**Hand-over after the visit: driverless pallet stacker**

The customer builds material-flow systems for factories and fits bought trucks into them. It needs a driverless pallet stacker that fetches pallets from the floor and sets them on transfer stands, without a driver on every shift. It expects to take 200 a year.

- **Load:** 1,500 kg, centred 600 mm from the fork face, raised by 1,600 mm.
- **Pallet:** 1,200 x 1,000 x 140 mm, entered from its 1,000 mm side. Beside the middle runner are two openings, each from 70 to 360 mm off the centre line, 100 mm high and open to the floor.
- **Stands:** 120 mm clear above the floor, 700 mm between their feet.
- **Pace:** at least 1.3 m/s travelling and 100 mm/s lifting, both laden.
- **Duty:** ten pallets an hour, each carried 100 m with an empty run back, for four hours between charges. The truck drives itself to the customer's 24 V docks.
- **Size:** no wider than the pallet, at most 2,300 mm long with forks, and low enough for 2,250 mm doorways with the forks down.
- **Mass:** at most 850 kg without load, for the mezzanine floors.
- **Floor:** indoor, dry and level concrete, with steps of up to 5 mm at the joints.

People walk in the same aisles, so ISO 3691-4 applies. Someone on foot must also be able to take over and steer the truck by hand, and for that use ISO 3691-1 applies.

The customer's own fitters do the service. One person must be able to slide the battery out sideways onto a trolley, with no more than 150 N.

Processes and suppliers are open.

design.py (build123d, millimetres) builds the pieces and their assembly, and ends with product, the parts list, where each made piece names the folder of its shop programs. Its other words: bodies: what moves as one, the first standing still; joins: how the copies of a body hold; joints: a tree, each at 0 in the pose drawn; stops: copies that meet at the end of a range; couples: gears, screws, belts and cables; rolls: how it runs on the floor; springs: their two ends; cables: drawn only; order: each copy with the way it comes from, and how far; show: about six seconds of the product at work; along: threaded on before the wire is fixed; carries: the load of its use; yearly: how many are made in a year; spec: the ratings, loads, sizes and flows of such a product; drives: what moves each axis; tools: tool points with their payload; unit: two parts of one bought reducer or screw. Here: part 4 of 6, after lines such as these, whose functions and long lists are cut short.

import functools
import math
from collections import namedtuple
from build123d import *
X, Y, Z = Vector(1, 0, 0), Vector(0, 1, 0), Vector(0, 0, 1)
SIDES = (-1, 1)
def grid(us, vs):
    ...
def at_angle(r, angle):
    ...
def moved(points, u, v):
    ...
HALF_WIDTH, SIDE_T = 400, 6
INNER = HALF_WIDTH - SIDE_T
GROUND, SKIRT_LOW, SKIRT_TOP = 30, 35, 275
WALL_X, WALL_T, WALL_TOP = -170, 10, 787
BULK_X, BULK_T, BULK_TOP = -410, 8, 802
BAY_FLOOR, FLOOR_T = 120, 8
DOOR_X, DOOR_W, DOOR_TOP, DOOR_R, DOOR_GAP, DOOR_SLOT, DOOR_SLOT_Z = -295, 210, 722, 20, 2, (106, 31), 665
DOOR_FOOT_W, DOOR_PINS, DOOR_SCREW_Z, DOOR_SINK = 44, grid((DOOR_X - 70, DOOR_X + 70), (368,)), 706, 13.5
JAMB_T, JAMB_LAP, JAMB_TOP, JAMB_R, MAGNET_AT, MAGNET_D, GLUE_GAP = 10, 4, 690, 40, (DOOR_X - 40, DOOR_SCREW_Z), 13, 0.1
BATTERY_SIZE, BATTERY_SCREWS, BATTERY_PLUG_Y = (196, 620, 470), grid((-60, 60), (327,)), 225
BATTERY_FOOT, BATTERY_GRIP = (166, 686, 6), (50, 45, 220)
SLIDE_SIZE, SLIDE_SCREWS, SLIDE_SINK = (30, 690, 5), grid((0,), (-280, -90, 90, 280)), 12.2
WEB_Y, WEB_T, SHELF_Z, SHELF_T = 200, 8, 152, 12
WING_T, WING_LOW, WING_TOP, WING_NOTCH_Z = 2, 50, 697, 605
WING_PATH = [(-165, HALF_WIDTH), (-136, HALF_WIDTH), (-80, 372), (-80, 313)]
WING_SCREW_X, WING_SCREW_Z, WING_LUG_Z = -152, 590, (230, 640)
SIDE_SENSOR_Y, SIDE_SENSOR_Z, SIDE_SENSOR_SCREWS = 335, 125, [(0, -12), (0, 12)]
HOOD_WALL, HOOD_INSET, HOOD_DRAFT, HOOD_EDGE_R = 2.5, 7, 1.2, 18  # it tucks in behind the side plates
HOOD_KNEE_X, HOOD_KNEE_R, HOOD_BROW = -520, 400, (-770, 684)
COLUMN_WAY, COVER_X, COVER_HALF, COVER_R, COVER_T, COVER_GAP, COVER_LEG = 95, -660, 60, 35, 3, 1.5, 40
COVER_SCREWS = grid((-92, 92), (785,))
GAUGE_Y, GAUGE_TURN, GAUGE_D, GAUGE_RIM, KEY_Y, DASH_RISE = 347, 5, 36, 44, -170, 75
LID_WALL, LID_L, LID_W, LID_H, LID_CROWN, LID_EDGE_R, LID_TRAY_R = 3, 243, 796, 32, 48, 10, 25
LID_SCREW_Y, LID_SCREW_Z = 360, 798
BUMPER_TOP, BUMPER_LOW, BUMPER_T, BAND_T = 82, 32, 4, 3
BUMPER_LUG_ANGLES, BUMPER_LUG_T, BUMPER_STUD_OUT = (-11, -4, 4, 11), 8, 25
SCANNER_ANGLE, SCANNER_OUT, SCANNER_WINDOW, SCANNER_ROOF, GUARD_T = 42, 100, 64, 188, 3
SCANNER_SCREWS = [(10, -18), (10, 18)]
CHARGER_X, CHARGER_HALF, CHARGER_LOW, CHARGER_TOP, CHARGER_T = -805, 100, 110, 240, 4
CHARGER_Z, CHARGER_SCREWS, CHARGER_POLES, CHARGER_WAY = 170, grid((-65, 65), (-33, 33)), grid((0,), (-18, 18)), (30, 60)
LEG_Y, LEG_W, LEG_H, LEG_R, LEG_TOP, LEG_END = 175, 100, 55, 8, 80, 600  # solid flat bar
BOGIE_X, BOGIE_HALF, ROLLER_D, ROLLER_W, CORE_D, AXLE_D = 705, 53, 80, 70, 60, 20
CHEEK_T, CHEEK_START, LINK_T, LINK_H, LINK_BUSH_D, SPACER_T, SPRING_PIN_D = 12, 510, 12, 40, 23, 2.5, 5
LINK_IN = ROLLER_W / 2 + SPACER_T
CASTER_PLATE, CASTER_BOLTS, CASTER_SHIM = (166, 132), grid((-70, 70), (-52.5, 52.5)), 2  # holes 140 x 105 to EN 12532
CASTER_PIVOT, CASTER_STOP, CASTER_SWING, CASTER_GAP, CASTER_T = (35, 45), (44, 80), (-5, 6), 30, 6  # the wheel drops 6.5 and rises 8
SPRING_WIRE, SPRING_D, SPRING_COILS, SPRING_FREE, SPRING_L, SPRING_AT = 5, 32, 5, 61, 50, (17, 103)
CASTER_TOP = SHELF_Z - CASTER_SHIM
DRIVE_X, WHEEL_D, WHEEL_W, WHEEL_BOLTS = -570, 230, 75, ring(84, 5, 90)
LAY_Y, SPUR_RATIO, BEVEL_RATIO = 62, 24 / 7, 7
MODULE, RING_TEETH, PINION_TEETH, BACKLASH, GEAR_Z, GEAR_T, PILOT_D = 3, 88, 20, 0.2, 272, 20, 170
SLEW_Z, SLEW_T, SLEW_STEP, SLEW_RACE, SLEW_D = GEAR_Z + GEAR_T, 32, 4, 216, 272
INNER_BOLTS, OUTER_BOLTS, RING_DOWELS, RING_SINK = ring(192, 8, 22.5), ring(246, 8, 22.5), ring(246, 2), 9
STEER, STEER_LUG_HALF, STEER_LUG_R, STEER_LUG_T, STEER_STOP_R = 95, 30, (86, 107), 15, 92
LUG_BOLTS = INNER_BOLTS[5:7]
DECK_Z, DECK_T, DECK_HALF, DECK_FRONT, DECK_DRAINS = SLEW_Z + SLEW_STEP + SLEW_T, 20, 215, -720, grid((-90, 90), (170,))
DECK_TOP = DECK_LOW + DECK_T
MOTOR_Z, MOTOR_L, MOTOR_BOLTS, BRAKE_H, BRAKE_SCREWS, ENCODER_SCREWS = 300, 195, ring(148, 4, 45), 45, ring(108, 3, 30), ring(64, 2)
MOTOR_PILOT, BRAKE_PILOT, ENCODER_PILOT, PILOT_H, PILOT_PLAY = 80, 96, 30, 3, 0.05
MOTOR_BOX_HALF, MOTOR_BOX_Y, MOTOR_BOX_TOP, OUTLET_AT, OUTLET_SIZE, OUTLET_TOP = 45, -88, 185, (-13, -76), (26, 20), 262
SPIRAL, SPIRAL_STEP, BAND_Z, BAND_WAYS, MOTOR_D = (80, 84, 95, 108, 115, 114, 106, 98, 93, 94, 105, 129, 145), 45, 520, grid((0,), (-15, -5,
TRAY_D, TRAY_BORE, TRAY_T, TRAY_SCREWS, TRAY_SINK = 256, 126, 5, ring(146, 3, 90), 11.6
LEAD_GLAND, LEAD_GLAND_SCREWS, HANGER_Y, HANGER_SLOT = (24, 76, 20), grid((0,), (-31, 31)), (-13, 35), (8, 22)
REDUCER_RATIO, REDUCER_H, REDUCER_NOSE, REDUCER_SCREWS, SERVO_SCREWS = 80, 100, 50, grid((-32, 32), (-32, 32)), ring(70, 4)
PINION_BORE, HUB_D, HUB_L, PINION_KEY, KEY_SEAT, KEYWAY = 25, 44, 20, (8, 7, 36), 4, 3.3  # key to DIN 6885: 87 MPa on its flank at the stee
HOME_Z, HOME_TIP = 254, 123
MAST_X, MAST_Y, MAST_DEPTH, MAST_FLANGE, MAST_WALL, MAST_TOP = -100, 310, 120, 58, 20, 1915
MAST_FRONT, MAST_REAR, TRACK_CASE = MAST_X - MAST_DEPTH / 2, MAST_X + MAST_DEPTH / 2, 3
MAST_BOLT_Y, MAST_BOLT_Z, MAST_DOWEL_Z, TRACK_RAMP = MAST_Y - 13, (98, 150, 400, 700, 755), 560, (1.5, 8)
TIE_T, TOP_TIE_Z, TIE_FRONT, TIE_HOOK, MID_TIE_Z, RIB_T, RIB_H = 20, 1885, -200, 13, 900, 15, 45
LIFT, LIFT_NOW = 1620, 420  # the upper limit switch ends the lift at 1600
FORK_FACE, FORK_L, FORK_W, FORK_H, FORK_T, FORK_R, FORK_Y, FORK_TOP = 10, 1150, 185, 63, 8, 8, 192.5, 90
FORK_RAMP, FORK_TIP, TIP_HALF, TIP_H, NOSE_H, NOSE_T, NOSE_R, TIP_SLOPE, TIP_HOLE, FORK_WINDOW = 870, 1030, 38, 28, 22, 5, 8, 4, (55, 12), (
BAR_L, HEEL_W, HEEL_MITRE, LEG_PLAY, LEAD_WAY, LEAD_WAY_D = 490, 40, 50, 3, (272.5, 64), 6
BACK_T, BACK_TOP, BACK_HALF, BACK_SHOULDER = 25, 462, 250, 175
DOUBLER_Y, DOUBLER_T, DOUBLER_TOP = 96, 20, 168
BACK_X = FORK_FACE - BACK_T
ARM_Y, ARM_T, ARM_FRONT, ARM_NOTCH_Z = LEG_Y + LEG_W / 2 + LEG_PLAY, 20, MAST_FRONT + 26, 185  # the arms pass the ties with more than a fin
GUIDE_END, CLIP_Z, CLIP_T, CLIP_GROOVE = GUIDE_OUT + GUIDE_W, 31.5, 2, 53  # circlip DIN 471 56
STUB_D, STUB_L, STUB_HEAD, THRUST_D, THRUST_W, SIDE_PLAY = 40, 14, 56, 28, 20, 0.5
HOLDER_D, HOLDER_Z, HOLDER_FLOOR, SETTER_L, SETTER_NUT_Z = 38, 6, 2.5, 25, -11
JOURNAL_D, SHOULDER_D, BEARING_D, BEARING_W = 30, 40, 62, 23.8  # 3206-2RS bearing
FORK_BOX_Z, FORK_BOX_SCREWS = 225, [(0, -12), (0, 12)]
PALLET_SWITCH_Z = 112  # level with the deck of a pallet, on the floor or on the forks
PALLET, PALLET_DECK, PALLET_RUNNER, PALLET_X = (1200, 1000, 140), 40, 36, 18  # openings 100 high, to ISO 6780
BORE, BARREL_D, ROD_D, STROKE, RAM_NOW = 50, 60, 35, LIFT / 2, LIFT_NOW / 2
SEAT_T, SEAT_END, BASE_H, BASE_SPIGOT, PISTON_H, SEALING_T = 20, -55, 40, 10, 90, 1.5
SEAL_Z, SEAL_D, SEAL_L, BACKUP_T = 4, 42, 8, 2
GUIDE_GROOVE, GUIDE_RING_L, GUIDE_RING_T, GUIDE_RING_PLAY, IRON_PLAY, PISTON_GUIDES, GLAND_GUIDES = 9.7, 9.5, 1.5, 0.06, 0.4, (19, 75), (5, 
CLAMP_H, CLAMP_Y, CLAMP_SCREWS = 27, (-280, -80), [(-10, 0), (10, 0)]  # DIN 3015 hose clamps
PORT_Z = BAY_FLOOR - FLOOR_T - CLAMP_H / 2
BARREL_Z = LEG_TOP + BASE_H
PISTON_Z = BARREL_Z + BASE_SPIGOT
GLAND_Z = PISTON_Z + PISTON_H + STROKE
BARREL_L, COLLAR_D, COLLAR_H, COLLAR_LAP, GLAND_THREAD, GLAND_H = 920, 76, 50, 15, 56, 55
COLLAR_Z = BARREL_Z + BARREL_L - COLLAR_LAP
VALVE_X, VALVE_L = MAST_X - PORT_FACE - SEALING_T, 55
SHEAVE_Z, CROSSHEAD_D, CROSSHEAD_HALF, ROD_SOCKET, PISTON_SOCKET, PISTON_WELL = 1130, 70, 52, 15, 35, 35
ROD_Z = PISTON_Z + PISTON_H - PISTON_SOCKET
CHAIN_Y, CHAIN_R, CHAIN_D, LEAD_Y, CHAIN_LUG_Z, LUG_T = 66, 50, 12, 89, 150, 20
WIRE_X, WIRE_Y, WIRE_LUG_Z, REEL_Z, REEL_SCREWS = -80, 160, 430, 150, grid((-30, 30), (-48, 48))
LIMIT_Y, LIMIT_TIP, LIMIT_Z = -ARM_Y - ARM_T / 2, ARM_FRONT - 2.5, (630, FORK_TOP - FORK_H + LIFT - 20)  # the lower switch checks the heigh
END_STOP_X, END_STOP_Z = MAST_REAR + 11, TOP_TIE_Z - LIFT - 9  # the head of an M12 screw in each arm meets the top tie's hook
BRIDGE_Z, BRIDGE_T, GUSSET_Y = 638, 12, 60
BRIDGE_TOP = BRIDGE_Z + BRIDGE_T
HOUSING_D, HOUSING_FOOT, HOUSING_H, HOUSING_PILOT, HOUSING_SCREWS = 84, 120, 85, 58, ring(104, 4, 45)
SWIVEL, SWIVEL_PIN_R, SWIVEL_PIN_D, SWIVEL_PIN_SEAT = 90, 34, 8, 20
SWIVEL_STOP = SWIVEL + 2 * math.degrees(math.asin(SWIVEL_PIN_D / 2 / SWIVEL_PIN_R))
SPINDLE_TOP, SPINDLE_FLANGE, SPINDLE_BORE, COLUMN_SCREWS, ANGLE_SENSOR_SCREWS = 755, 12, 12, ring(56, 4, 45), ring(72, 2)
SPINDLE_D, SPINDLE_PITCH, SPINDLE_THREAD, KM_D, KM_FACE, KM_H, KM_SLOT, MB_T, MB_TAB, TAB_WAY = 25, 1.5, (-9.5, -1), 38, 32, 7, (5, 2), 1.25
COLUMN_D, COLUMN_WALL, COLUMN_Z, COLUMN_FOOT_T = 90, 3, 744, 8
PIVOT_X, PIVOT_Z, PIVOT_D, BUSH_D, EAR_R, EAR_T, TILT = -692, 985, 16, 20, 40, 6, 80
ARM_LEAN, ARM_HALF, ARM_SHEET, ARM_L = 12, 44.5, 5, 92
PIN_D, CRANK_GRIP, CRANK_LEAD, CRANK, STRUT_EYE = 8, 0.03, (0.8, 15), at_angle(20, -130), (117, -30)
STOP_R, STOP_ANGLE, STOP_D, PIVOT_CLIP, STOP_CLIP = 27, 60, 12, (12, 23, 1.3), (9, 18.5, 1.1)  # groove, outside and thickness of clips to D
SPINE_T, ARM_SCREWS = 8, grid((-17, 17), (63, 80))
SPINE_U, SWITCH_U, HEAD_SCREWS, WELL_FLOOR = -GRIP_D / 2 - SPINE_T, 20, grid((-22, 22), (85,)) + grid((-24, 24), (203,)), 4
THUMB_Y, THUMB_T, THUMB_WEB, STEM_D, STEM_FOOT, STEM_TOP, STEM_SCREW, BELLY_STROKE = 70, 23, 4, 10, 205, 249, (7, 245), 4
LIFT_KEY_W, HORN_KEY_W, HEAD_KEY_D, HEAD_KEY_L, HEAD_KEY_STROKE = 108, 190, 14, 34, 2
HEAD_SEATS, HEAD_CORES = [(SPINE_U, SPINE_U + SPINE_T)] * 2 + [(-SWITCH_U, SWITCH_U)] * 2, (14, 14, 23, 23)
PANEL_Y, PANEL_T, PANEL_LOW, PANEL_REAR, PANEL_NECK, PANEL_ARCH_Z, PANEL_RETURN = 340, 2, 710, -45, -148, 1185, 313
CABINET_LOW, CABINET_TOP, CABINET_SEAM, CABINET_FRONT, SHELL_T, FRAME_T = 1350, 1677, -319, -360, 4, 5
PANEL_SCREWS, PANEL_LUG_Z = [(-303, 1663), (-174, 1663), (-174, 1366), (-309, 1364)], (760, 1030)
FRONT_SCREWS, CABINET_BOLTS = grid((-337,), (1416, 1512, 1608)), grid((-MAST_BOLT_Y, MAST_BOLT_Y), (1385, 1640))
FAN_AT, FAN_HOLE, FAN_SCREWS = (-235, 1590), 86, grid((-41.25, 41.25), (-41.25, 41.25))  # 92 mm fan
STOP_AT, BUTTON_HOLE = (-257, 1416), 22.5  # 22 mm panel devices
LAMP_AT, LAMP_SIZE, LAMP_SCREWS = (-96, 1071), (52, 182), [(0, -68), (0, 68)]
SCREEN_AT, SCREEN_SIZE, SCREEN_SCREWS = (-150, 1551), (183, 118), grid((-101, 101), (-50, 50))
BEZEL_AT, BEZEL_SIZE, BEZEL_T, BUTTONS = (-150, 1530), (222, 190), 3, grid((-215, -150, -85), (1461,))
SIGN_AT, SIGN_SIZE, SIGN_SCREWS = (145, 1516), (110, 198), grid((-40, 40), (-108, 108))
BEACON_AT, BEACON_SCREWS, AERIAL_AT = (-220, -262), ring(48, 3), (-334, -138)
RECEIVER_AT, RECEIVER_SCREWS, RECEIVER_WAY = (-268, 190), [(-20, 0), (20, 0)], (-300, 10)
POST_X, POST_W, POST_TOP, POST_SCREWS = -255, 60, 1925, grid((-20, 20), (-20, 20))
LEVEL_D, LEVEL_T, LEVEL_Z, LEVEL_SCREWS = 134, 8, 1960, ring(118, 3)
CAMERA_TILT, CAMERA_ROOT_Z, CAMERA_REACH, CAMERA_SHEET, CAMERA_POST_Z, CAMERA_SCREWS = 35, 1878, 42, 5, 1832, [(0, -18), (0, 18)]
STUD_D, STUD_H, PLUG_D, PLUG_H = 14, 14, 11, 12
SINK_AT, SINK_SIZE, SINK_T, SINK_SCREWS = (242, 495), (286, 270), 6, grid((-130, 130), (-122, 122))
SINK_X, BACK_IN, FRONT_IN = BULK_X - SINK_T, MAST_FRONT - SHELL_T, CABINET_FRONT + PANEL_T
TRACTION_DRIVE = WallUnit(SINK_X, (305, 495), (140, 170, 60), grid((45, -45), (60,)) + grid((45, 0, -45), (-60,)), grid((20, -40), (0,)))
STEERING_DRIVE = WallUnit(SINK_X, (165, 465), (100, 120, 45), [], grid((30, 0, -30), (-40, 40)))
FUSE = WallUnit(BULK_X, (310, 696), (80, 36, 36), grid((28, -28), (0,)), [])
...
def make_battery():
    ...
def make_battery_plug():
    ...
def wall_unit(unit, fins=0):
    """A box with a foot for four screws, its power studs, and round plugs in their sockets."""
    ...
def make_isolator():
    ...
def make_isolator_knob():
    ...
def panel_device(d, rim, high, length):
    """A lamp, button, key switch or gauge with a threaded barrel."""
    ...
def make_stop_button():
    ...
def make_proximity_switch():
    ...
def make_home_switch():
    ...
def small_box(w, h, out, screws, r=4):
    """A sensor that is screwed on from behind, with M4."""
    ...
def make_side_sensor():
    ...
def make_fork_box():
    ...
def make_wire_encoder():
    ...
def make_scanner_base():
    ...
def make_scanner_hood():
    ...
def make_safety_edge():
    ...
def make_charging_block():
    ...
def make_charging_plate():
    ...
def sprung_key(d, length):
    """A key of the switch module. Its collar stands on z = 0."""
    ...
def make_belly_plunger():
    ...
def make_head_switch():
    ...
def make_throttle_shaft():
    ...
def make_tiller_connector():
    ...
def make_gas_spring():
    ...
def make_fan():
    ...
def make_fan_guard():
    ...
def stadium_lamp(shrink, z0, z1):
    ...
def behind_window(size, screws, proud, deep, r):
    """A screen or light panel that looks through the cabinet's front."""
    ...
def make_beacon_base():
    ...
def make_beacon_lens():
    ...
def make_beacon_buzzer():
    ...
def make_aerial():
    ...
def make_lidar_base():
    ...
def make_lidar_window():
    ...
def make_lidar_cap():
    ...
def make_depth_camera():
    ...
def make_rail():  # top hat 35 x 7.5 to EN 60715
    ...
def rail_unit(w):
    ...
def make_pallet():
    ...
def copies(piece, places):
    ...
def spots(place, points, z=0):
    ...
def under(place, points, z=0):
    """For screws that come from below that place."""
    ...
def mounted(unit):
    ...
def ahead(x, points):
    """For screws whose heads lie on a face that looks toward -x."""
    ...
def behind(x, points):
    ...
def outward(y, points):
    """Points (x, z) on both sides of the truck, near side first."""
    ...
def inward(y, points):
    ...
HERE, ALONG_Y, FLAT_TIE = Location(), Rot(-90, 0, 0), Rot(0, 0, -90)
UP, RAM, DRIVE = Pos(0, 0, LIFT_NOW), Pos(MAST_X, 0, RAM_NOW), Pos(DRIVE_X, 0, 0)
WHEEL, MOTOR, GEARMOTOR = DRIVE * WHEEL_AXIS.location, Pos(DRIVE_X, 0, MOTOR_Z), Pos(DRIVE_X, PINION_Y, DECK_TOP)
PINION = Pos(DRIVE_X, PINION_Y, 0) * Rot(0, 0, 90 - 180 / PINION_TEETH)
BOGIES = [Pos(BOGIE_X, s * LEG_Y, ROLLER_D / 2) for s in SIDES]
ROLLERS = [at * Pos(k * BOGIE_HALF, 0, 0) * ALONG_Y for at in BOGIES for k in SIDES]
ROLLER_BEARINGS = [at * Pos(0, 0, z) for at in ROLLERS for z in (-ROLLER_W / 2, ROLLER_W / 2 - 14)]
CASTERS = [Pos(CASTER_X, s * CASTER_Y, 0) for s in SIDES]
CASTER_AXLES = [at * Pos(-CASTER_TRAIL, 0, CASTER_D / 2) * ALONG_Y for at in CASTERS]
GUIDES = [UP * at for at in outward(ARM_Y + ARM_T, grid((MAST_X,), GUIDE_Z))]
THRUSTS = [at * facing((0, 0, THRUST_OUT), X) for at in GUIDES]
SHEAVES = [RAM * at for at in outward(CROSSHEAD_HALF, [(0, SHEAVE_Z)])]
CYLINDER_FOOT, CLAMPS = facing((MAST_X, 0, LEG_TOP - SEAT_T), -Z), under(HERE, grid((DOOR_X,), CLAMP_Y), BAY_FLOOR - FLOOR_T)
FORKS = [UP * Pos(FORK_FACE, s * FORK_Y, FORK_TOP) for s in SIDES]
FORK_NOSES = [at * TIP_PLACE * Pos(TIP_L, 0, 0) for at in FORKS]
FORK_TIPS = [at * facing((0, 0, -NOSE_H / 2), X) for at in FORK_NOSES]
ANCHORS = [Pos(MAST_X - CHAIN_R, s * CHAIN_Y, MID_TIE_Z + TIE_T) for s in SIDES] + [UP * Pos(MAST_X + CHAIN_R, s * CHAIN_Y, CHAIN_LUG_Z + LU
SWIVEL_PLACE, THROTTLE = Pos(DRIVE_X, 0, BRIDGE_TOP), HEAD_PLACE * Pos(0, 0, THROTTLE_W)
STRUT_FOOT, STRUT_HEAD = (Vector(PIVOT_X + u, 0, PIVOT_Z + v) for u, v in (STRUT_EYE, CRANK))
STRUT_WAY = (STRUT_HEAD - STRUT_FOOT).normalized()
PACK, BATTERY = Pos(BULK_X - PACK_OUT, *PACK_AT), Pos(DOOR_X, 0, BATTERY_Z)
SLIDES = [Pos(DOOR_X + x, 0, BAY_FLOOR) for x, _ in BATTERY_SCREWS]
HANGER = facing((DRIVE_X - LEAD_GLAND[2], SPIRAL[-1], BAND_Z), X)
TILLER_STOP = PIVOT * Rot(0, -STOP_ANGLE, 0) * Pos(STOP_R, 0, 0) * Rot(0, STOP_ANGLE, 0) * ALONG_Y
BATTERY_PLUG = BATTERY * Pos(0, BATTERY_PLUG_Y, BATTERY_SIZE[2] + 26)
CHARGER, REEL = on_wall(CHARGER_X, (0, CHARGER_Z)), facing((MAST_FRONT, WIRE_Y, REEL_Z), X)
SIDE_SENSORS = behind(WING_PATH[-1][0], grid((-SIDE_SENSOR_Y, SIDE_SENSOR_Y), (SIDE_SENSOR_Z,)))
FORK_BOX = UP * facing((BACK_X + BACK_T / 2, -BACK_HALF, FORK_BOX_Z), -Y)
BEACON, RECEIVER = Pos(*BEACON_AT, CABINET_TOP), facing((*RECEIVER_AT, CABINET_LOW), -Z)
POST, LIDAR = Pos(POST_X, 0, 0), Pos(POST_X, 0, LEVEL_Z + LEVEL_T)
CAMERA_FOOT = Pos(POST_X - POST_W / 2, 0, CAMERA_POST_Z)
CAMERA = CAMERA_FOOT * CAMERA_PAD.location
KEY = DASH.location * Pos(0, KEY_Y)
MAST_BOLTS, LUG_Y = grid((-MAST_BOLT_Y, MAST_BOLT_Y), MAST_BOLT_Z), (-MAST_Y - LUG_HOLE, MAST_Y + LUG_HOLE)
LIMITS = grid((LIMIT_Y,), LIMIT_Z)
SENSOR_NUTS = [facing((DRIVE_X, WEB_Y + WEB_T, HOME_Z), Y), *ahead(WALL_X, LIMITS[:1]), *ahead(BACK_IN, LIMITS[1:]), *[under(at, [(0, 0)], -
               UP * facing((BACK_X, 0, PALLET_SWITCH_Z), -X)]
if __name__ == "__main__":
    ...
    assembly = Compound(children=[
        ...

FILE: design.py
        *copies(make_roller_axle(), ROLLERS),  # Roller axle
        *copies(make_roller_core(), ROLLERS),  # Roller core
        *copies(sleeve(CORE_D, ROLLER_D, -ROLLER_W / 2, ROLLER_W / 2), ROLLERS),  # Roller tyre
        *copies(sleeve(20, 28.6, 0, 14), ROLLER_BEARINGS),  # Roller bearing inner
        *copies(sleeve(29.2, 47, 0, 14), ROLLER_BEARINGS),  # Roller bearing outer
        *copies(make_roller_spacer(), [at * Pos(0, 0, z) for at in ROLLERS for z in (-LINK_IN, ROLLER_W / 2)]),  # Roller spacer
        *copies(dowel(SPRING_PIN_D, LINK_H), [p for at in BOGIES for p in spots(at, grid((-BOGIE_HALF, BOGIE_HALF), [k * (LINK_IN + LINK_T / 2) for k in SIDES]), -LINK_H / 2)]),  # Axle spring pin
        *copies(dowel(SPRING_PIN_D, LINK_H), [p for at in BOGIES for p in spots(at, grid((0,), [k * (LEG_W + CHEEK_T) / 2 for k in SIDES]), -LINK_H / 2)]),  # Bogie spring pin
        *copies(make_caster_shim(), [at * Pos(0, 0, CASTER_TOP) for at in CASTERS]),  # Caster shim
        *copies(make_caster_head(), CASTERS),  # Caster head
        *copies(make_caster_fork(), CASTERS),  # Caster fork
        *copies(make_caster_arm(), CASTERS),  # Caster arm
        *copies(make_caster_spring(), [at * facing((SPRING_AT[0], 0, SPRING_AT[1]), X) for at in CASTERS]),  # Caster spring
        *copies(make_caster_wheel(), CASTER_AXLES),  # Caster wheel
        *copies(cap_screw(12, 90), [under(at, [(0, 0)], -CASTER_GAP - CASTER_T)[0] for at in CASTER_AXLES]),  # Caster axle
        *copies(make_lock_nut(), [at * Pos(0, 0, CASTER_GAP + CASTER_T) for at in CASTER_AXLES]),  # Caster nut
        *copies(cap_screw(10, 25), [p for at in CASTERS for p in under(at, CASTER_BOLTS, CASTER_TOP - 12)]),  # Caster bolt

        DRIVE * make_gearbox_case(),  # Gearbox case-1
        DRIVE * make_gearbox_pinion(),  # Gearbox pinion-1
        Pos(DRIVE_X, LAY_Y, 0) * make_gearbox_lay_shaft(),  # Gearbox lay shaft-1
        WHEEL * make_gearbox_output(),  # Gearbox output-1
        WHEEL * make_drive_wheel(),  # Drive wheel-1
        *copies(hex_bolt(10, 30), under(WHEEL, WHEEL_BOLTS, 10)),  # Wheel bolt
        Pos(DRIVE_X, 0, GEAR_Z) * make_ring_gear(),  # Ring gear-1
        Pos(DRIVE_X, 0, SLEW_Z) * make_slewing_inner(),  # Slewing ring inner-1
        Pos(DRIVE_X, 0, SLEW_Z) * make_slewing_outer(),  # Slewing ring outer-1
        *copies(cap_screw(8, 55), spots(DRIVE, [spot for spot in INNER_BOLTS if spot not in LUG_BOLTS], SLEW_Z + SLEW_T - RING_SINK)),  # Ring screw
        Pos(DRIVE_X, 0, SLEW_Z + SLEW_T) * make_steering_lug(),  # Steering lug-1
        *copies(cap_screw(8, 80), spots(DRIVE, LUG_BOLTS, SLEW_Z + SLEW_T + STEER_LUG_T)),  # Steering lug screw
        *copies(dowel(8, 24), spots(DRIVE, RING_DOWELS, DECK_Z - 10)),  # Ring dowel
        *copies(cap_screw(10, 35), spots(DRIVE, OUTER_BOLTS, DECK_TOP)),  # Deck screw
        MOTOR * make_traction_motor(),  # Traction motor-1
        MOTOR * make_traction_rotor(),  # Traction rotor-1
        *copies(cap_screw(8, 25), spots(MOTOR, MOTOR_BOLTS, 12)),  # Motor screw
        MOTOR * Pos(0, 0, MOTOR_L) * make_brake(),  # Brake-1
        MOTOR * Pos(0, 0, MOTOR_L) * make_brake_disc(),  # Brake disc-1
        *copies(cap_screw(6, 55), spots(MOTOR, BRAKE_SCREWS, MOTOR_L + BRAKE_H)),  # Brake screw
        MOTOR * Pos(0, 0, MOTOR_L + BRAKE_H) * ring_encoder(23, ENCODER_PILOT, ENCODER_SCREWS, 18),  # Traction encoder-1
        MOTOR * Pos(0, 0, MOTOR_L + BRAKE_H) * sleeve(16, 22.6, 2, 14),  # Encoder ring-1
        *copies(cap_screw(4, 12), spots(MOTOR, ENCODER_SCREWS, MOTOR_L + BRAKE_H + 4)),  # Encoder screw
        HANGER * make_lead_gland(),  # Lead gland-1
        *copies(cap_screw(5, 20), under(HANGER, LEAD_GLAND_SCREWS, -WEB_T)),  # Lead gland screw
        MOTOR * Pos(0, 0, MOTOR_L) * make_lead_tray(),  # Lead tray-1
        *copies(sunk_screw(5, 12), spots(MOTOR, TRAY_SCREWS, MOTOR_L + TRAY_T - (TRAY_SINK - 2.24 * 5) / 2)),  # Tray screw
        GEARMOTOR * make_reducer_case(),  # Reducer case-1
        PINION * Pos(0, 0, DECK_TOP) * make_reducer_carrier(),  # Reducer carrier-1
        GEARMOTOR * make_reducer_sun(),  # Reducer sun-1
        *copies(cap_screw(6, 20), spots(GEARMOTOR, REDUCER_SCREWS, 10)),  # Reducer screw
        GEARMOTOR * Pos(0, 0, REDUCER_H) * make_steering_motor(),  # Steering motor-1
        GEARMOTOR * Pos(0, 0, REDUCER_H) * make_steering_rotor(),  # Steering rotor-1
        *copies(cap_screw(5, 16), spots(GEARMOTOR, SERVO_SCREWS, REDUCER_H + 8)),  # Servo screw
        PINION * Pos(0, 0, GEAR_Z) * make_steering_pinion(),  # Steering pinion-1
        PINION * Pos(PINION_BORE / 2 - KEY_SEAT, 0, GEAR_Z + (GEAR_T - HUB_L) / 2) * make_key(),  # Pinion key-1
        PINION * Pos(0, 0, GEAR_Z - HUB_L) * sleeve(10.5, 30, -2.5, 0),  # Pinion washer-1
        under(PINION, [(0, 0)], GEAR_Z - HUB_L - 2.5)[0] * cap_screw(10, 20),  # Pinion screw-1
        facing((DRIVE_X, HOME_TIP, HOME_Z), -Y) * make_home_switch(),  # Home switch-1

        Pos(MAST_X, -MAST_Y, GROUND) * make_near_upright(),  # Near upright-1
        Pos(MAST_X, MAST_Y, GROUND) * Rot(0, 0, 180) * make_far_upright(),  # Far upright-1
        Pos(0, 0, TOP_TIE_Z) * FLAT_TIE * make_top_tie(),  # Top tie-1
        Pos(MAST_X, 0, MID_TIE_Z) * FLAT_TIE * make_middle_tie(),  # Middle tie-1
        Pos(0, 0, MID_TIE_Z) * cross(TIE_FRONT + 5) * make_tie_rib(),  # Tie rib-1
        *copies(make_lug(), [facing((x, s * MAST_Y, z), -X, s * Y) for s in SIDES for x, zs in ((WING_PATH[-1][0] - WING_T, WING_LUG_Z), (PANEL_REAR - PANEL_T, PANEL_LUG_Z)) for z in zs]),  # Mast lug
        *copies(dowel(10, 20), behind(WALL_X, grid((-MAST_BOLT_Y, MAST_BOLT_Y), (MAST_DOWEL_Z,)))),  # Mast dowel
        *copies(sleeve(13, 24, 0, 2.5), ahead(WALL_X, MAST_BOLTS)),  # Mast washer
        *copies(hex_bolt(12, 30), ahead(WALL_X - 2.5, MAST_BOLTS)),  # Mast bolt

        UP * cross(BACK_X) * make_back_plate(),  # Back plate-1
        *copies(make_roller_arm(), [UP * Pos(MAST_X, 0, 0) * at for at in sides(ARM_Y, ARM_T)]),  # Roller arm
        *copies(make_fork(), FORKS),  # Fork
        *copies(make_heel_bar(), [UP * Pos(FORK_FACE, s * (ARM_Y + HEEL_W / 2), FORK_TOP - (FORK_H + FORK_T) / 2) for s in SIDES]),  # Heel bar
        *copies(make_heel_doubler(), [UP * Pos(BACK_X - DOUBLER_T / 2, 0, 0) * Rot(0, 0, a) * cross(0) for a in (180, 0)]),  # Heel doubler
        *copies(make_fork_nose(), FORK_NOSES),  # Fork nose
        *copies(make_chain_lug(), [at * Pos(0, 0, -LUG_T) for at in ANCHORS[2:]]),  # Chain lug
        UP * Pos(WIRE_X, WIRE_Y, WIRE_LUG_Z) * make_wire_lug(),  # Wire lug-1
        *copies(make_roller_stub(), GUIDES),  # Roller stub
        *copies(make_mast_roller(), GUIDES),  # Mast roller
        *copies(split_ring(CLIP_GROOVE, STUB_HEAD + 6, CLIP_T, 5), [at * Pos(0, 0, CLIP_Z) for at in GUIDES]),  # Roller clip
        *copies(make_thrust_holder(), GUIDES),  # Thrust holder
        *copies(sleeve(10.1, THRUST_D, -THRUST_W / 2, THRUST_W / 2), THRUSTS),  # Thrust roller
        *copies(set_screw(12, SETTER_L), [under(at, [(0, 0)], HOLDER_Z - SETTER_L)[0] for at in GUIDES]),  # Thrust screw
        *copies(nut(12, 18, 6), [under(at, [(0, 0)], SETTER_NUT_Z)[0] for at in GUIDES]),  # Thrust nut
        *copies(make_proximity_switch(), FORK_TIPS),  # Tip sensor
        UP * facing((FORK_FACE - 2, 0, PALLET_SWITCH_Z), X) * make_proximity_switch(),  # Pallet switch-1
        FORK_BOX * make_fork_box(),  # Fork box-1
        *copies(cap_screw(4, 28), spots(FORK_BOX, FORK_BOX_SCREWS, 22)),  # Box screw
        UP * Pos(PALLET_X, 0, FORK_TOP) * make_pallet(),  # Pallet-1

        Pos(MAST_X, 0, LEG_TOP) * make_cylinder_base(),  # Cylinder base-1
        Pos(MAST_X, 0, BARREL_Z) * make_barrel(),  # Barrel-1
        Pos(MAST_X, 0, COLLAR_Z) * make_cylinder_collar(),  # Cylinder collar-1
        Pos(MAST_X, 0, GLAND_Z) * make_gland(),  # Gland-1
        Pos(MAST_X, 0, GLAND_Z + GLAND_H - 7) * sleeve(ROD_D, 45, 0, 7),  # Wiper-1
        *copies(split_ring(ROD_D + GUIDE_RING_PLAY, ROD_D + 2 * GUIDE_RING_T, GUIDE_RING_L, 2), [Pos(MAST_X, 0, GLAND_Z + z + 0.1) for z in GLAND_GUIDES]),  # Rod guide
        facing((VALVE_X, 0, PORT_Z), X) * sleeve(13.2, 18, 0, SEALING_T),  # Port washer-1
        facing((VALVE_X, 0, PORT_Z), -X) * make_burst_valve(),  # Burst valve-1
        *copies(make_hose_clamp(), CLAMPS),  # Hose clamp
        *copies(cap_screw(6, 30), [p for at in CLAMPS for p in spots(at, CLAMP_SCREWS, CLAMP_H - 4)]),  # Clamp screw
        RAM * Pos(0, 0, PISTON_Z) * make_piston(),  # Piston-1
        RAM * Pos(0, 0, PISTON_Z + SEAL_Z) * sleeve(SEAL_D, BORE + 1.2, 0, SEAL_L),  # Piston seal-1
        RAM * Pos(0, 0, PISTON_Z + SEAL_Z + SEAL_L) * split_ring(SEAL_D, BORE - GUIDE_RING_PLAY, BACKUP_T, 0.2),  # Backup ring-1
        *copies(split_ring(BORE - 2 * GUIDE_RING_T, BORE - GUIDE_RING_PLAY, GUIDE_RING_L, 2), [RAM * Pos(0, 0, PISTON_Z + z + 0.1) for z in PISTON_GUIDES]),  # Piston guide
        RAM * Pos(0, 0, PISTON_Z + PISTON_WELL) * sleeve(12.2, 18, -SEALING_T, 0),  # Piston washer-1
        under(RAM, [(0, 0)], PISTON_Z + PISTON_WELL - SEALING_T)[0] * cap_screw(12, 40),  # Piston screw-1
        RAM * Pos(0, 0, ROD_Z) * make_piston_rod(),  # Piston rod-1
        RAM * Pos(0, 0, SHEAVE_Z) * Rot(90, 0, 0) * make_crosshead(),  # Crosshead-1
        RAM * Pos(0, 0, SHEAVE_Z + 20) * cap_screw(12, 55),  # Crosshead screw-1
        *copies(make_sheave(), SHEAVES),  # Sheave
        *copies(sleeve(JOURNAL_D, 42, 0, BEARING_W), SHEAVES),  # Lift bearing inner
        *copies(make_lift_bearing_outer(), SHEAVES),  # Lift bearing outer
        *copies(make_end_washer(), [at * Pos(0, 0, BEARING_W) for at in SHEAVES] + [CYLINDER_FOOT]),  # End washer
        *copies(cap_screw(10, 20), [at * Pos(0, 0, BEARING_W + 5) for at in SHEAVES]),  # Sheave screw
        CYLINDER_FOOT * Pos(0, 0, 5) * cap_screw(10, 20),  # Cylinder screw-1
        *copies(cap_screw(12, 20), [UP * at for at in outward(ARM_Y + ARM_T, [(END_STOP_X, END_STOP_Z)])]),  # End stop
        *copies(make_chain_anchor(), ANCHORS),  # Chain anchor
        *copies(nut(16, 24, 14.8), [at * Pos(0, 0, z) for z in (0, -LUG_T - 14.8) for at in ANCHORS]),  # Anchor nut
        REEL * make_wire_encoder(),  # Wire encoder-1
        *copies(cap_screw(5, 12), spots(REEL, REEL_SCREWS, 4)),  # Reel screw
        *copies(make_proximity_switch(), behind(LIMIT_TIP, LIMITS)),  # Limit switch
        *copies(nut(12, 18, 6), SENSOR_NUTS),  # Sensor nut
        PACK * make_valve_block(),  # Valve block-1
        PACK * make_pump_motor(),  # Pump motor-1
        PACK * make_oil_tank(),  # Oil tank-1
        *copies(cap_screw(6, 70), spots(PACK, PACK_SCREWS, 33)),  # Pack screw
        *copies(hex_bolt(10, 25), behind(BULK_X + BULK_T, moved(PACK_BOLTS, *PACK_AT))),  # Pack bolt

        SWIVEL_PLACE * make_tiller_housing(),  # Tiller housing-1
        *copies(cap_screw(8, 16), spots(SWIVEL_PLACE, HOUSING_SCREWS, 8)),  # Housing screw
        *copies(sleeve(25, 33.6, 0, 15), [SWIVEL_PLACE * Pos(0, 0, z) for z in (0, HOUSING_H - 15)]),  # Spindle bearing inner
        *copies(sleeve(34.2, 52, 0, 15), [SWIVEL_PLACE * Pos(0, 0, z) for z in (0, HOUSING_H - 15)]),  # Spindle bearing outer
        SWIVEL_PLACE * make_tiller_spindle(),  # Tiller spindle-1
        SWIVEL_PLACE * make_tab_washer(),  # Tab washer-1
        SWIVEL_PLACE * Pos(0, 0, -MB_T) * make_spindle_nut(),  # Spindle nut-1
        *copies(dowel(SWIVEL_PIN_D, SWIVEL_PIN_SEAT + 6), spots(SWIVEL_PLACE, [at_angle(SWIVEL_PIN_R, s * SWIVEL_STOP) for s in SIDES], HOUSING_H - SWIVEL_PIN_SEAT)),  # Swivel stop
        SWIVEL_PLACE * Pos(SWIVEL_PIN_R, 0, HOUSING_H + 2) * dowel(SWIVEL_PIN_D, 18),  # Swivel pin-1
        facing((DRIVE_X, 0, BRIDGE_Z), -Z) * ring_encoder(25, HOUSING_PILOT, ANGLE_SENSOR_SCREWS, 20),  # Angle sensor-1
        facing((DRIVE_X, 0, BRIDGE_Z), -Z) * sleeve(18, 24.6, 4, 18),  # Angle sensor ring-1
        Pos(DRIVE_X, 0, SPINDLE_TOP) * make_tiller_connector(),  # Tiller connector-1
        *copies(cap_screw(4, 12), under(DRIVE, ANGLE_SENSOR_SCREWS, BRIDGE_Z - 4)),  # Angle sensor screw
        Pos(DRIVE_X, 0, COLUMN_Z) * make_column(),  # Column-1
        Pos(DRIVE_X, 0, SPINDLE_TOP) * make_column_foot(),  # Column foot-1
        *copies(cap_screw(6, 20), spots(DRIVE, COLUMN_SCREWS, SPINDLE_TOP + COLUMN_FOOT_T)),  # Column screw
        Pos(DRIVE_X, 0, PIVOT_Z) * make_column_cap(),  # Column cap-1
        *copies(make_tiller_ear(), [PIVOT * at for at in sides(COLUMN_D / 2, EAR_T)]),  # Tiller ear
        TILLER_STOP * make_tiller_stop(),  # Tiller stop-1
        TILLER_STOP * Pos(0, 0, COLUMN_D / 2 + EAR_T + 0.12) * e_clip(*STOP_CLIP),  # Stop clip-1
        facing(STRUT_FOOT - Y * 50, Y) * dowel(PIN_D, 100),  # Strut pin-1

        facing(STRUT_HEAD, Y) * make_crank_pin(),  # Crank pin-1
        facing(STRUT_FOOT, STRUT_WAY, Y.cross(STRUT_WAY)) * make_gas_spring(),  # Gas spring-1
        *copies(sleeve(8.2, 12, 0, 35), [at for eye in (STRUT_HEAD, STRUT_FOOT) for at in outward(4.2, [(eye.X, eye.Z)])]),  # Eye spacer
        PIVOT * ALONG_Y * make_pivot_pin(),  # Pivot pin-1
        PIVOT * ALONG_Y * Pos(0, 0, COLUMN_D / 2 + EAR_T + 0.12) * e_clip(*PIVOT_CLIP),  # Pivot clip-1
        ARM_PLACE * make_tiller_arm(),  # Tiller arm-1
        *copies(make_pivot_bush(), outward(ARM_HALF - ARM_SHEET, [(PIVOT_X, PIVOT_Z)])),  # Pivot bush
        HEAD_PLACE * make_head_front(),  # Head front-1
        HEAD_PLACE * make_head_back(),  # Head back-1
        HEAD_PLACE * make_tiller_spine(),  # Tiller spine-1
        *copies(button_screw(8, 12), [ARM_PLACE * at for at in ahead(-EAR_R, ARM_SCREWS)]),  # Arm screw
        HEAD_PLACE * make_handlebar(),  # Handlebar-1
        HEAD_PLACE * make_head_switch(),  # Head switch-1
        *copies(sprung_key(HEAD_KEY_D, HEAD_KEY_L), [HEAD_PLACE * at for at in HEAD_KEYS]),  # Head key
        HEAD_PLACE * Pos(0, 0, STEM_FOOT) * make_belly_plunger(),  # Belly plunger-1
        HEAD_PLACE * make_belly_button(),  # Belly button-1
        THROTTLE * make_throttle_shaft(),  # Throttle shaft-1
        THROTTLE * make_near_butterfly(),  # Near butterfly-1
        THROTTLE * make_far_butterfly(),  # Far butterfly-1
        *copies(button_screw(4, 12), [THROTTLE * at for at in outward(THUMB_Y, [(0, 0)])]),  # Butterfly screw
        HEAD_PLACE * behind(STEM_SCREW[0], [(0, STEM_SCREW[1])])[0] * cap_screw(3, 10),  # Stem screw-1
        *copies(sleeve(4, 5, -8, 0), [HEAD_PLACE * facing((front, *spot), X) for spot, (front, _) in zip(HEAD_SCREWS, HEAD_SEATS)]),  # Head insert
        *copies(cap_screw(4, 20), [HEAD_PLACE * at for at in behind(SPINE_U + SPINE_T + WELL_FLOOR, HEAD_SCREWS[:2])]),  # Spine screw
        *copies(cap_screw(4, 50), [HEAD_PLACE * at for at in behind(SWITCH_U + WELL_FLOOR, HEAD_SCREWS[2:])]),  # Head screw

        *copies(grommet(LOOM_HOLE, WALL_T), behind(WALL_X, grid((-LOOM_Y, LOOM_Y), (LOOM_Z,)))),  # Loom grommet
        *copies(grommet(LEAD_HOLE, WALL_T), behind(WALL_X, [(WIRE_Y, REEL_LEAD_Z), *grid((-LEAD_Y, LEAD_Y), (FORK_LEAD_Z,))])),  # Lead grommet
        *copies(grommet(LOOM_HOLE, BULK_T), behind(BULK_X, grid(POWER_WAYS, (POWER_Z,)))),  # Power grommet
        facing((BULK_X, HOSE_Y, PACK_AT[1]), X) * grommet(HOSE_HOLE, BULK_T),  # Hose grommet-1
        facing((BULK_X, *SAFETY_WAY), X) * grommet(LEAD_HOLE, BULK_T),  # Safety grommet-1
        facing((WEB_WAY[0], WEB_Y, WEB_WAY[1]), Y) * grommet(WEB_HOLE, WEB_T),  # Web grommet-1
        Pos(BRIDGE_WAY_X, 0, BRIDGE_Z) * grommet(BRIDGE_HOLE, BRIDGE_T),  # Bridge grommet-1
        *copies(make_square_grommet(), behind(SKIRT_CENTRE - SKIRT_R, SKIRT_WAYS)),  # Skirt grommet
        *copies(grommet(GUARD_HOLE, GUARD_T), [at * facing(GUARD_WAY, X) for at in SCANNER_PLACES]),  # Guard grommet
        cross(SINK_X) * make_drive_plate(),  # Drive plate-1
        *copies(cap_screw(6, 12), ahead(SINK_X, moved(SINK_SCREWS, *SINK_AT))),  # Plate screw
        mounted(TRACTION_DRIVE) * wall_unit(TRACTION_DRIVE),  # Traction drive-1
        mounted(STEERING_DRIVE) * wall_unit(STEERING_DRIVE, fins=6),  # Steering drive-1
        *copies(cap_screw(5, 8), ahead(SINK_X - 3, unit_screws(TRACTION_DRIVE, STEERING_DRIVE))),  # Drive screw
        mounted(FUSE) * wall_unit(FUSE),  # Main fuse-1
        mounted(BRANCH_FUSES) * wall_unit(BRANCH_FUSES),  # Branch fuses-1
        mounted(MAIN_CONTACTOR) * wall_unit(MAIN_CONTACTOR),  # Main contactor-1
        mounted(PUMP_CONTACTOR) * wall_unit(PUMP_CONTACTOR),  # Pump contactor-1
        mounted(JUNCTION) * wall_unit(JUNCTION),  # Junction box-1
        mounted(SAFETY_BOX) * wall_unit(SAFETY_BOX),  # Safety box-1
        mounted(HORN) * wall_unit(HORN, fins=5),  # Horn-1
        *copies(cap_screw(5, 10), ahead(BULK_X - 3, unit_screws(*BULK_UNITS))),  # Unit screw
        Pos(*ISOLATOR_AT, BRIDGE_TOP) * make_isolator(),  # Isolator-1
        Pos(*ISOLATOR_AT, BRIDGE_TOP + 62) * make_isolator_knob(),  # Isolator knob-1
        *copies(cap_screw(5, 12), spots(Pos(*ISOLATOR_AT), ISOLATOR_SCREWS, BRIDGE_TOP + 4)),  # Isolator screw
        *copies(make_battery_slide(), SLIDES),  # Battery slide
        *copies(sunk_screw(5, 12), [p for at in SLIDES for p in spots(at, SLIDE_SCREWS, SLIDE_SIZE[2] - 0.5)]),  # Slide screw
        BATTERY * make_battery(),  # Battery-1
        BATTERY_PLUG * make_battery_plug(),  # Battery plug-1
        *copies(sleeve(8.4, 16, 0, 1.6), spots(BATTERY, BATTERY_SCREWS, BATTERY_FOOT[2])),  # Battery washer
        *copies(cap_screw(8, 20), spots(BATTERY, BATTERY_SCREWS, BATTERY_FOOT[2] + 1.6)),  # Battery screw
        Pos(DOOR_X, 0, 0) * side(HALF_WIDTH) * make_battery_door(),  # Battery door-1
        Pos(DOOR_X, 0, BAY_FLOOR) * make_door_foot(),  # Door foot-1
        *copies(dowel(8, 12), spots(HERE, DOOR_PINS, BAY_FLOOR - 4)),  # Door pin
        facing((DOOR_X, HALF_WIDTH - (DOOR_SINK - 2.24 * 6) / 2, DOOR_SCREW_Z), Y) * sunk_screw(6, 16),  # Door screw-1
        facing((MAGNET_AT[0], INNER, MAGNET_AT[1]), -Y) * dowel(MAGNET_D, 20),  # Door magnet-1

        HERE * make_column_cover(),  # Column cover-1
        *copies(cap_screw(5, 10), ahead(BULK_X - COVER_T, COVER_SCREWS)),  # Cover screw
        HERE * make_hood(),  # Hood-1
        *copies(make_thumb_screw(), spots(HOOD_ROOF.location, HOOD_SCREW_SPOTS)),  # Hood screw
        GAUGE * panel_device(GAUGE_D, GAUGE_RIM, 3, 30),  # Battery gauge-1
        under(GAUGE, [(0, 0)], -HOOD_WALL - GAUGE_RIM**2 / (8 * HOOD_KNEE_R))[0] * sleeve(GAUGE_D, GAUGE_RIM, 0, 6),  # Gauge nut-1
        KEY * panel_device(22, 28, 8, 30),  # Key switch-1
        LID_PLACE * make_lid(),  # Lid-1
        *copies(button_screw(5, 10), behind(WALL_X + LID_WALL, grid((-LID_SCREW_Y, LID_SCREW_Y), (LID_SCREW_Z,)))),  # Lid screw
        HERE * make_near_wing(),  # Near wing-1
        HERE * make_far_wing(),  # Far wing-1
        *copies(button_screw(5, 8), outward(HALF_WIDTH, [(WING_SCREW_X, WING_SCREW_Z)])),  # Wing screw
        *copies(button_screw(5, 8), behind(WING_PATH[-1][0], grid(LUG_Y, WING_LUG_Z)) + behind(PANEL_REAR, grid(LUG_Y, PANEL_LUG_Z))),  # Lug screw
        *copies(make_side_sensor(), SIDE_SENSORS),  # Side sensor
        *copies(cap_screw(4, 8), [p for at in SIDE_SENSORS for p in under(at, SIDE_SENSOR_SCREWS, -WING_T)]),  # Side sensor screw

        Pos(0, 0, BUMPER_TOP - BUMPER_T) * make_bumper_deck(),  # Bumper deck-1
        HERE * make_bumper_band(),  # Bumper band-1
        HERE * make_safety_edge(),  # Safety edge-1
        *copies(cap_screw(5, 10), [plane.offset(BAND_T).location for plane in EDGE_SCREW_PLANES]),  # Edge screw
        *copies(dowel(6, 20), [under(at, [(BUMPER_STUD_OUT, 0)], BUMPER_TOP)[0] for at in BUMPER_LUG_PLACES]),  # Bumper stud
        *copies(nut(6, 10, 5.2), [under(at, [(BUMPER_STUD_OUT, 0)], BUMPER_TOP - BUMPER_T - BUMPER_LUG_T)[0] for at in BUMPER_LUG_PLACES]),  # Bumper nut
        *copies(make_scanner_guard(), SCANNER_PLACES),  # Scanner guard
        *copies(make_scanner_base(), [at * Pos(0, 0, GUARD_T) for at in SCANNER_PLACES]),  # Scanner base
        *copies(make_scanner_hood(), [at * Pos(0, 0, GUARD_T) for at in SCANNER_PLACES]),  # Scanner hood
        *copies(cap_screw(4, 14), [p for at in SCANNER_PLACES for p in under(at, SCANNER_SCREWS, -BUMPER_T)]),  # Scanner screw
        CHARGER * make_charging_block(),  # Charging block-1
        *copies(make_charging_plate(), spots(CHARGER, CHARGER_POLES, 17)),  # Charging plate
        *copies(nut(8, 13, 4), under(CHARGER, CHARGER_POLES)),  # Pole nut
        *copies(cap_screw(4, 16), spots(CHARGER, CHARGER_SCREWS, 12)),  # Charger screw

        HERE * make_cabinet_shell(),  # Cabinet shell-1
        *copies(make_cabinet_frame(), sides(PANEL_Y - PANEL_T - FRAME_T, FRAME_T)),  # Cabinet frame
        *copies(cap_screw(8, 16), ahead(BACK_IN, CABINET_BOLTS)),  # Cabinet screw
        HERE * make_cabinet_front(),  # Cabinet front-1
        *copies(button_screw(5, 8), outward(PANEL_Y, FRONT_SCREWS)),  # Front screw
        HERE * make_near_panel(),  # Near panel-1
        HERE * make_far_panel(),  # Far panel-1
        *copies(button_screw(5, 8), outward(PANEL_Y, PANEL_SCREWS)),  # Panel screw
        *copies(make_fan(), inward(PANEL_Y - PANEL_T - FRAME_T, [FAN_AT])),  # Fan
        *copies(make_fan_guard(), outward(PANEL_Y, [FAN_AT])),  # Fan guard
        *copies(button_screw(4, 25), outward(PANEL_Y + 5, moved(FAN_SCREWS, *FAN_AT))),  # Fan screw
        *copies(make_stop_button(), outward(PANEL_Y, [STOP_AT])),  # Stop button
        *copies(panel_device(22, 28, 4, 40), ahead(CABINET_FRONT - BEZEL_T, BUTTONS)),  # Push button
        *copies(nut(22, 27, 5), inward(PANEL_Y - PANEL_T, [STOP_AT]) + behind(FRONT_IN, BUTTONS) + under(KEY, [(0, 0)], -HOOD_WALL)),  # Button nut
        *copies(stadium_lamp(0, 0, 6), outward(PANEL_Y, [LAMP_AT])),  # Lamp base
        *copies(stadium_lamp(12, 6, 18), outward(PANEL_Y, [LAMP_AT])),  # Lamp lens
        *copies(button_screw(4, 25), outward(PANEL_Y + 18, moved(LAMP_SCREWS, *LAMP_AT))),  # Lamp screw
        *copies(nut(4, 7, 3.2), inward(PANEL_Y - PANEL_T, moved(LAMP_SCREWS, *LAMP_AT))),  # Lamp nut
        cross(CABINET_FRONT - BEZEL_T) * make_bezel(),  # Bezel-1
        on_wall(FRONT_IN, SCREEN_AT) * behind_window(SCREEN_SIZE, SCREEN_SCREWS, PANEL_T + BEZEL_T - 1, 35, 2),  # Touch screen-1
        *copies(button_screw(4, 12), ahead(CABINET_FRONT - BEZEL_T, moved(SCREEN_SCREWS, *SCREEN_AT))),  # Screen screw
        on_wall(FRONT_IN, SIGN_AT) * behind_window(SIGN_SIZE, SIGN_SCREWS, PANEL_T + 1, 20, 6),  # Light panel-1
        *copies(button_screw(4, 10), ahead(CABINET_FRONT, moved(SIGN_SCREWS, *SIGN_AT))),  # Light panel screw
        Pos(*AERIAL_AT, CABINET_TOP) * make_aerial(),  # Aerial-1
        under(HERE, [AERIAL_AT], CABINET_TOP - PANEL_T)[0] * nut(8, 13, 4),  # Aerial nut-1
        mounted(CONTROLLER) * wall_unit(CONTROLLER, fins=8),  # Robot controller-1
        *copies(cap_screw(4, 8), ahead(BACK_IN - 3, unit_screws(CONTROLLER))),  # Controller screw
        on_wall(BACK_IN, (RAIL_Y, RAIL_Z)) * make_rail(),  # Rail-1
        *copies(button_screw(4, 6), ahead(BACK_IN - 1, [(RAIL_Y + u, RAIL_Z) for u in RAIL_SCREWS])),  # Rail screw
        on_wall(BACK_IN, (RAIL_UNITS["Safety relay"][0], RAIL_Z)) * rail_unit(RAIL_UNITS["Safety relay"][1]),  # Safety relay-1
        on_wall(BACK_IN, (RAIL_UNITS["Speed monitor"][0], RAIL_Z)) * rail_unit(RAIL_UNITS["Speed monitor"][1]),  # Speed monitor-1
        on_wall(BACK_IN, (RAIL_UNITS["Converter"][0], RAIL_Z)) * rail_unit(RAIL_UNITS["Converter"][1]),  # Converter-1
        on_wall(BACK_IN, (RAIL_UNITS["Network switch"][0], RAIL_Z)) * rail_unit(RAIL_UNITS["Network switch"][1]),  # Network switch-1
        *copies(sleeve(3, 4.2, 0, STANDOFF), ahead(MAST_FRONT, moved(BOARD_SCREWS, *BOARD_AT))),  # Standoff
        on_wall(MAST_FRONT - STANDOFF, BOARD_AT) * make_lamp_board(),  # Lamp board-1
        *copies(cap_screw(3, 10), ahead(MAST_FRONT - STANDOFF - BOARD_T, moved(BOARD_SCREWS, *BOARD_AT))),  # Board screw
        RECEIVER * small_box(60, 50, 62, RECEIVER_SCREWS),  # Radio receiver-1
        *copies(cap_screw(4, 12), under(RECEIVER, RECEIVER_SCREWS, -SHELL_T)),  # Receiver screw
        Pos(*RECEIVER_WAY, CABINET_LOW) * grommet(GUARD_HOLE, SHELL_T),  # Floor grommet-1
        BEACON * make_beacon_base(),  # Beacon base-1
        BEACON * make_beacon_lens(),  # Beacon lens-1
        BEACON * make_beacon_buzzer(),  # Beacon buzzer-1
        *copies(cap_screw(4, 12), under(BEACON, BEACON_SCREWS, -SHELL_T)),  # Beacon screw
        POST * Pos(0, 0, CABINET_TOP) * make_lidar_post(),  # Lidar post-1
        *copies(cap_screw(6, 16), under(POST, POST_SCREWS, CABINET_TOP - SHELL_T)),  # Post foot screw
        POST * Pos(0, 0, POST_TOP) * make_post_plate(),  # Post plate-1
        *copies(cap_screw(6, 20), spots(POST, POST_SCREWS, POST_TOP + LEVEL_T)),  # Post head screw
        POST * Pos(0, 0, LEVEL_Z) * make_level_plate(),  # Level plate-1
        *copies(hex_bolt(6, 50), spots(LIDAR, LEVEL_SCREWS)),  # Level screw
        *copies(nut(6, 10, 5.2), [p for z in (LEVEL_Z - 5.2, POST_TOP + LEVEL_T, POST_TOP - 5.2) for p in spots(POST, LEVEL_SCREWS, z)]),  # Level nut
        LIDAR * make_lidar_base(),  # Lidar base-1
        LIDAR * make_lidar_window(),  # Lidar window-1
        LIDAR * make_lidar_cap(),  # Lidar cap-1
        under(POST, [(0, 0)], LEVEL_Z)[0] * cap_screw(6.35, 16),  # Lidar screw-1
        CAMERA_FOOT * make_camera_bracket(),  # Camera bracket-1
        *copies(cap_screw(5, 12), ahead(POST_X - POST_W / 2 - CAMERA_SHEET, grid((-17, 17), (CAMERA_POST_Z,)))),  # Bracket screw
        CAMERA * make_depth_camera(),  # Depth camera-1
        *copies(cap_screw(4, 12), under(CAMERA, CAMERA_SCREWS, -CAMERA_SHEET)),  # Camera screw
    ])


# The leads are tied to the walls every 150; ties, lugs and hose ends are left out

POWER_D, LOOM_D, BRANCH_D, SIGNAL_D, FINE_D, BEND = 13, 8, 6, 5, 4, 3.6
HOSE_D, HOSE_BEND = 12, 5  # hose SAE 100R17 DN6 for 210 bar
PLUS, MINUS, PHASE, SHEATH = "#b8202a rubber", "black rubber", "#e07818 rubber", "#3a3d40 rubber"


def run(body, d, *corners, bend=BEND):
    """A cable's way on one body: straights, with each corner rounded to a radius of bend diameters."""
    path = [Vector(p) for p in corners]
    ways = [(b - a).normalized() for a, b in zip(path, path[1:])]
    through = [(path[0], ways[0])]
    for corner, a, b in zip(path[1:], ways, ways[1:]):
        r, half = bend * d, math.radians(a.get_angle(b)) / 2
        crown = corner + (b - a).normalized() * r * (1 / math.cos(half) - 1)
        through += [(corner - a * r * math.tan(half), a), (crown, (a + b).normalized()), (corner + b * r * math.tan(half), b)]
    through.append((path[-1], ways[-1]))
    return [[body, tuple(point), tuple(way)] for point, way in through]


def cable(d, finish, *runs):
    return {"d": d, "finish": finish, "through": sum(runs, [])}


def lead(d, finish, *corners):
    return cable(d, finish, run("chassis", d, *corners))


def signal(*corners):
    return lead(SIGNAL_D, SHEATH, *corners)


def fine(*corners):
    return lead(FINE_D, SHEATH, *corners)


def point(place, *local):
    return (place * Pos(*local)).position


def way_of(place, local=Z):
    return (place * Pos(local)).position - place.position


def out_of(start, way, length):
    """A terminal and the first corner of its lead; [::-1] turns them into a lead's end."""
    return [Vector(start), Vector(start) + way * length]


def plug(unit, k, length=20):
    return out_of(point(mounted(unit), *unit.plugs[k], unit.size[2] + PLUG_H), -X, length)


def stud(unit, k, way, length=50):
    """A ring lug on a power stud: it lies along the wall, or is angled toward -x."""
    foot = point(mounted(unit), *unit.studs[k], unit.size[2])
    return out_of(foot - X * STUD_H if way == -X else foot - X * STUD_H / 2 + way * STUD_D / 2, way, length)


def junction(row, column):
    return plug(JUNCTION, 8 * row + column, 20 + 11 * row)


def to_bay(row, column, x):
    """From the junction box, down and back through the bulkhead."""
    start, corner = junction(row, column)
    z = SIGNAL_Z + 5 - 10 * row
    return [start, corner, (corner.X, corner.Y, z), (x, corner.Y, z)]


def terminal(name, u, v, length):
    return out_of((BACK_IN - RAIL_UNIT_OUT, RAIL_UNITS[name][0] + u, RAIL_Z + v), -X, length)


def on_board(spot, length):
    return out_of(point(on_wall(MAST_FRONT - STANDOFF, BOARD_AT), *spot, BOARD_T), -X, length)


def battery_pole(u, v, length):
    return out_of(point(BATTERY_PLUG, u, v, 30), Z, length)


def over_sheave(y, low, body_z):
    """From the middle tie, over the crosshead and down to the carriage."""
    turn = [["ram", (MAST_X - CHAIN_R * math.cos(a), y, SHEAVE_Z + RAM_NOW + CHAIN_R * math.sin(a)), (math.sin(a), 0, math.cos(a))] for a in (k * math.pi / 4 for k in range(5))]
    return [["chassis", (MAST_X - CHAIN_R, y, low), (0, 0, 1)], *turn, ["carriage", (MAST_X + CHAIN_R, y, LIFT_NOW + body_z), (0, 0, -1)]]


def raised(*corners):
    return [Vector(p) + Z * LIFT_NOW for p in corners]


def lift_chain(s):
    return cable(CHAIN_D, "blackened steel", over_sheave(s * CHAIN_Y, MID_TIE_Z + TIE_T + 40, CHAIN_LUG_Z + LUG_T + 40))


def fork_lead(s, column, *end):
    """It is tied to the chain's anchor, so that it stays in the sheave's groove over the whole lift."""
    y, x, tied = s * LEAD_Y, MAST_X - CHAIN_R, CHAIN_LUG_Z + LUG_T + 55
    fixed = run("chassis", FINE_D, *to_bay(0, column, -350), (-240, y, FORK_LEAD_Z), (x, y, FORK_LEAD_Z), (x, y, MID_TIE_Z))
    return cable(FINE_D, SHEATH, fixed, over_sheave(y, MID_TIE_Z + TIE_T + 20, tied),
                 run("carriage", FINE_D, *raised((MAST_X + CHAIN_R, y, tied - 10), (MAST_X + CHAIN_R, y, ARM_NOTCH_Z + 4), (BACK_LANE, s * 170, ARM_NOTCH_Z + 4), *end)))


def in_fork(k):
    """Through the back plate and inside the fork's outer wall to the sensor in its tip."""
    y, z = SIDES[k] * LEAD_WAY[0], LEAD_WAY[1]
    sensor = [spot - Z * LIFT_NOW for spot in out_of(point(FORK_TIPS[k], 0, 0, -50), -way_of(FORK_TIPS[k]), 50)]
    return [(BACK_LANE - 9, y, z), (FORK_FACE + FORK_RAMP + 40, y, z), *sensor[::-1]]


def fork_box(k):
    return BACK_LANE, -BACK_HALF - 5 - 6.5 * k, FORK_BOX_Z - 21


def steered(k, d, finish, *end):
    """From the motor's outlet round the spiral to the hanger's gland."""
    z, last, spiral = BAND_Z + BAND_WAYS[k][1], len(SPIRAL) - 1, []
    for n, r in enumerate(SPIRAL[:-1]):
        out = Vector(*at_angle(1, n * SPIRAL_STEP - 90))
        growth = (SPIRAL[n + 1] - SPIRAL[n - 1]) / math.radians(2 * SPIRAL_STEP) if n else 0
        spiral.append(["drive unit" if n < last / 2 else "chassis", tuple(Vector(DRIVE_X, 0, z) + out * r), tuple((Z.cross(out) * r + out * growth).normalized())])
    return cable(d, finish, spiral, run("chassis", d, (DRIVE_X, SPIRAL[-1], z), (DRIVE_X - 72, SPIRAL[-1], z), *end))


def to_outlet(*corners):
    """From the brake or the encoder into the motor's outlet, above the spiral."""
    x, _, z = corners[-1]
    return cable(FINE_D, SHEATH, run("drive unit", FINE_D, *[point(MOTOR, *spot) for spot in (*corners, (x, OUTLET_AT[1] + OUTLET_SIZE[1] / 2, z))]))


def charging(k, finish, *rest):
    z, lane = CHARGER_Z + CHARGER_POLES[k][1], WEB_WAY[1] + 7 * SIDES[k]
    return lead(MOTOR_D, finish, (CHARGER_X + 12, 0, z), (-730, 0, z), (WEB_WAY[0] - 3, 160, lane), (WEB_WAY[0] - 3, 280 - 14 * k, lane), (WEB_WAY[0] + 3, 280 - 14 * k, 330), *rest)


def scanner_lead(k, column, *between):
    foot = point(SCANNER_PLACES[k], -64, *GUARD_WAY[1:])
    start, corner = junction(1, column)
    return signal(point(SCANNER_PLACES[k], -30, *GUARD_WAY[1:]), foot, (foot.X, foot.Y, 380), *between, (corner.X, corner.Y, SIGNAL_Z + 5), corner, start)


def loom(s, column, *end):
    return lead(LOOM_D, SHEATH, *to_bay(1, column, -240), (-225, s * (DUCT_Y + 4), LOOM_Z), (-125, s * (DUCT_Y + 4), LOOM_Z), (-125, s * (DUCT_Y + 4), DUCT_Z + 15), *end)


def side_sensor_lead(s, column):
    y = s * SIDE_SENSOR_Y
    return signal(*to_bay(0, column, -370), (-335, y, LOOM_Z), (-110, y, LOOM_Z), (-110, y, SIDE_SENSOR_Z), (WING_PATH[-1][0], y, SIDE_SENSOR_Z))


def marker_lamp_lead(s, *start):
    (x, z), y = LAMP_AT, s * (DUCT_Y - 7)
    return fine(*start, (-230, y, DUCT_Z - 20), (x, y, DUCT_Z - 20), (x, y, z), (x, s * PANEL_Y, z))


def dash_lead(place, column, *between):
    return fine(*junction(2, column), *between, *out_of(point(place, 0, 0, -30), -way_of(place), 28)[::-1])

ISOLATOR_POLES = [out_of((ISOLATOR_AT[0] + 26, ISOLATOR_AT[1] + 12 * s, BRIDGE_TOP + 18), X, 35) for s in SIDES]
PUMP_POLES = [point(PACK, 0, 25 * s, 195 + STUD_H) for s in SIDES]
BACK_LANE = BACK_X - 6
STOP_BACK_Y, PANEL_BACK_X = PANEL_Y - 48, FRONT_IN + 35
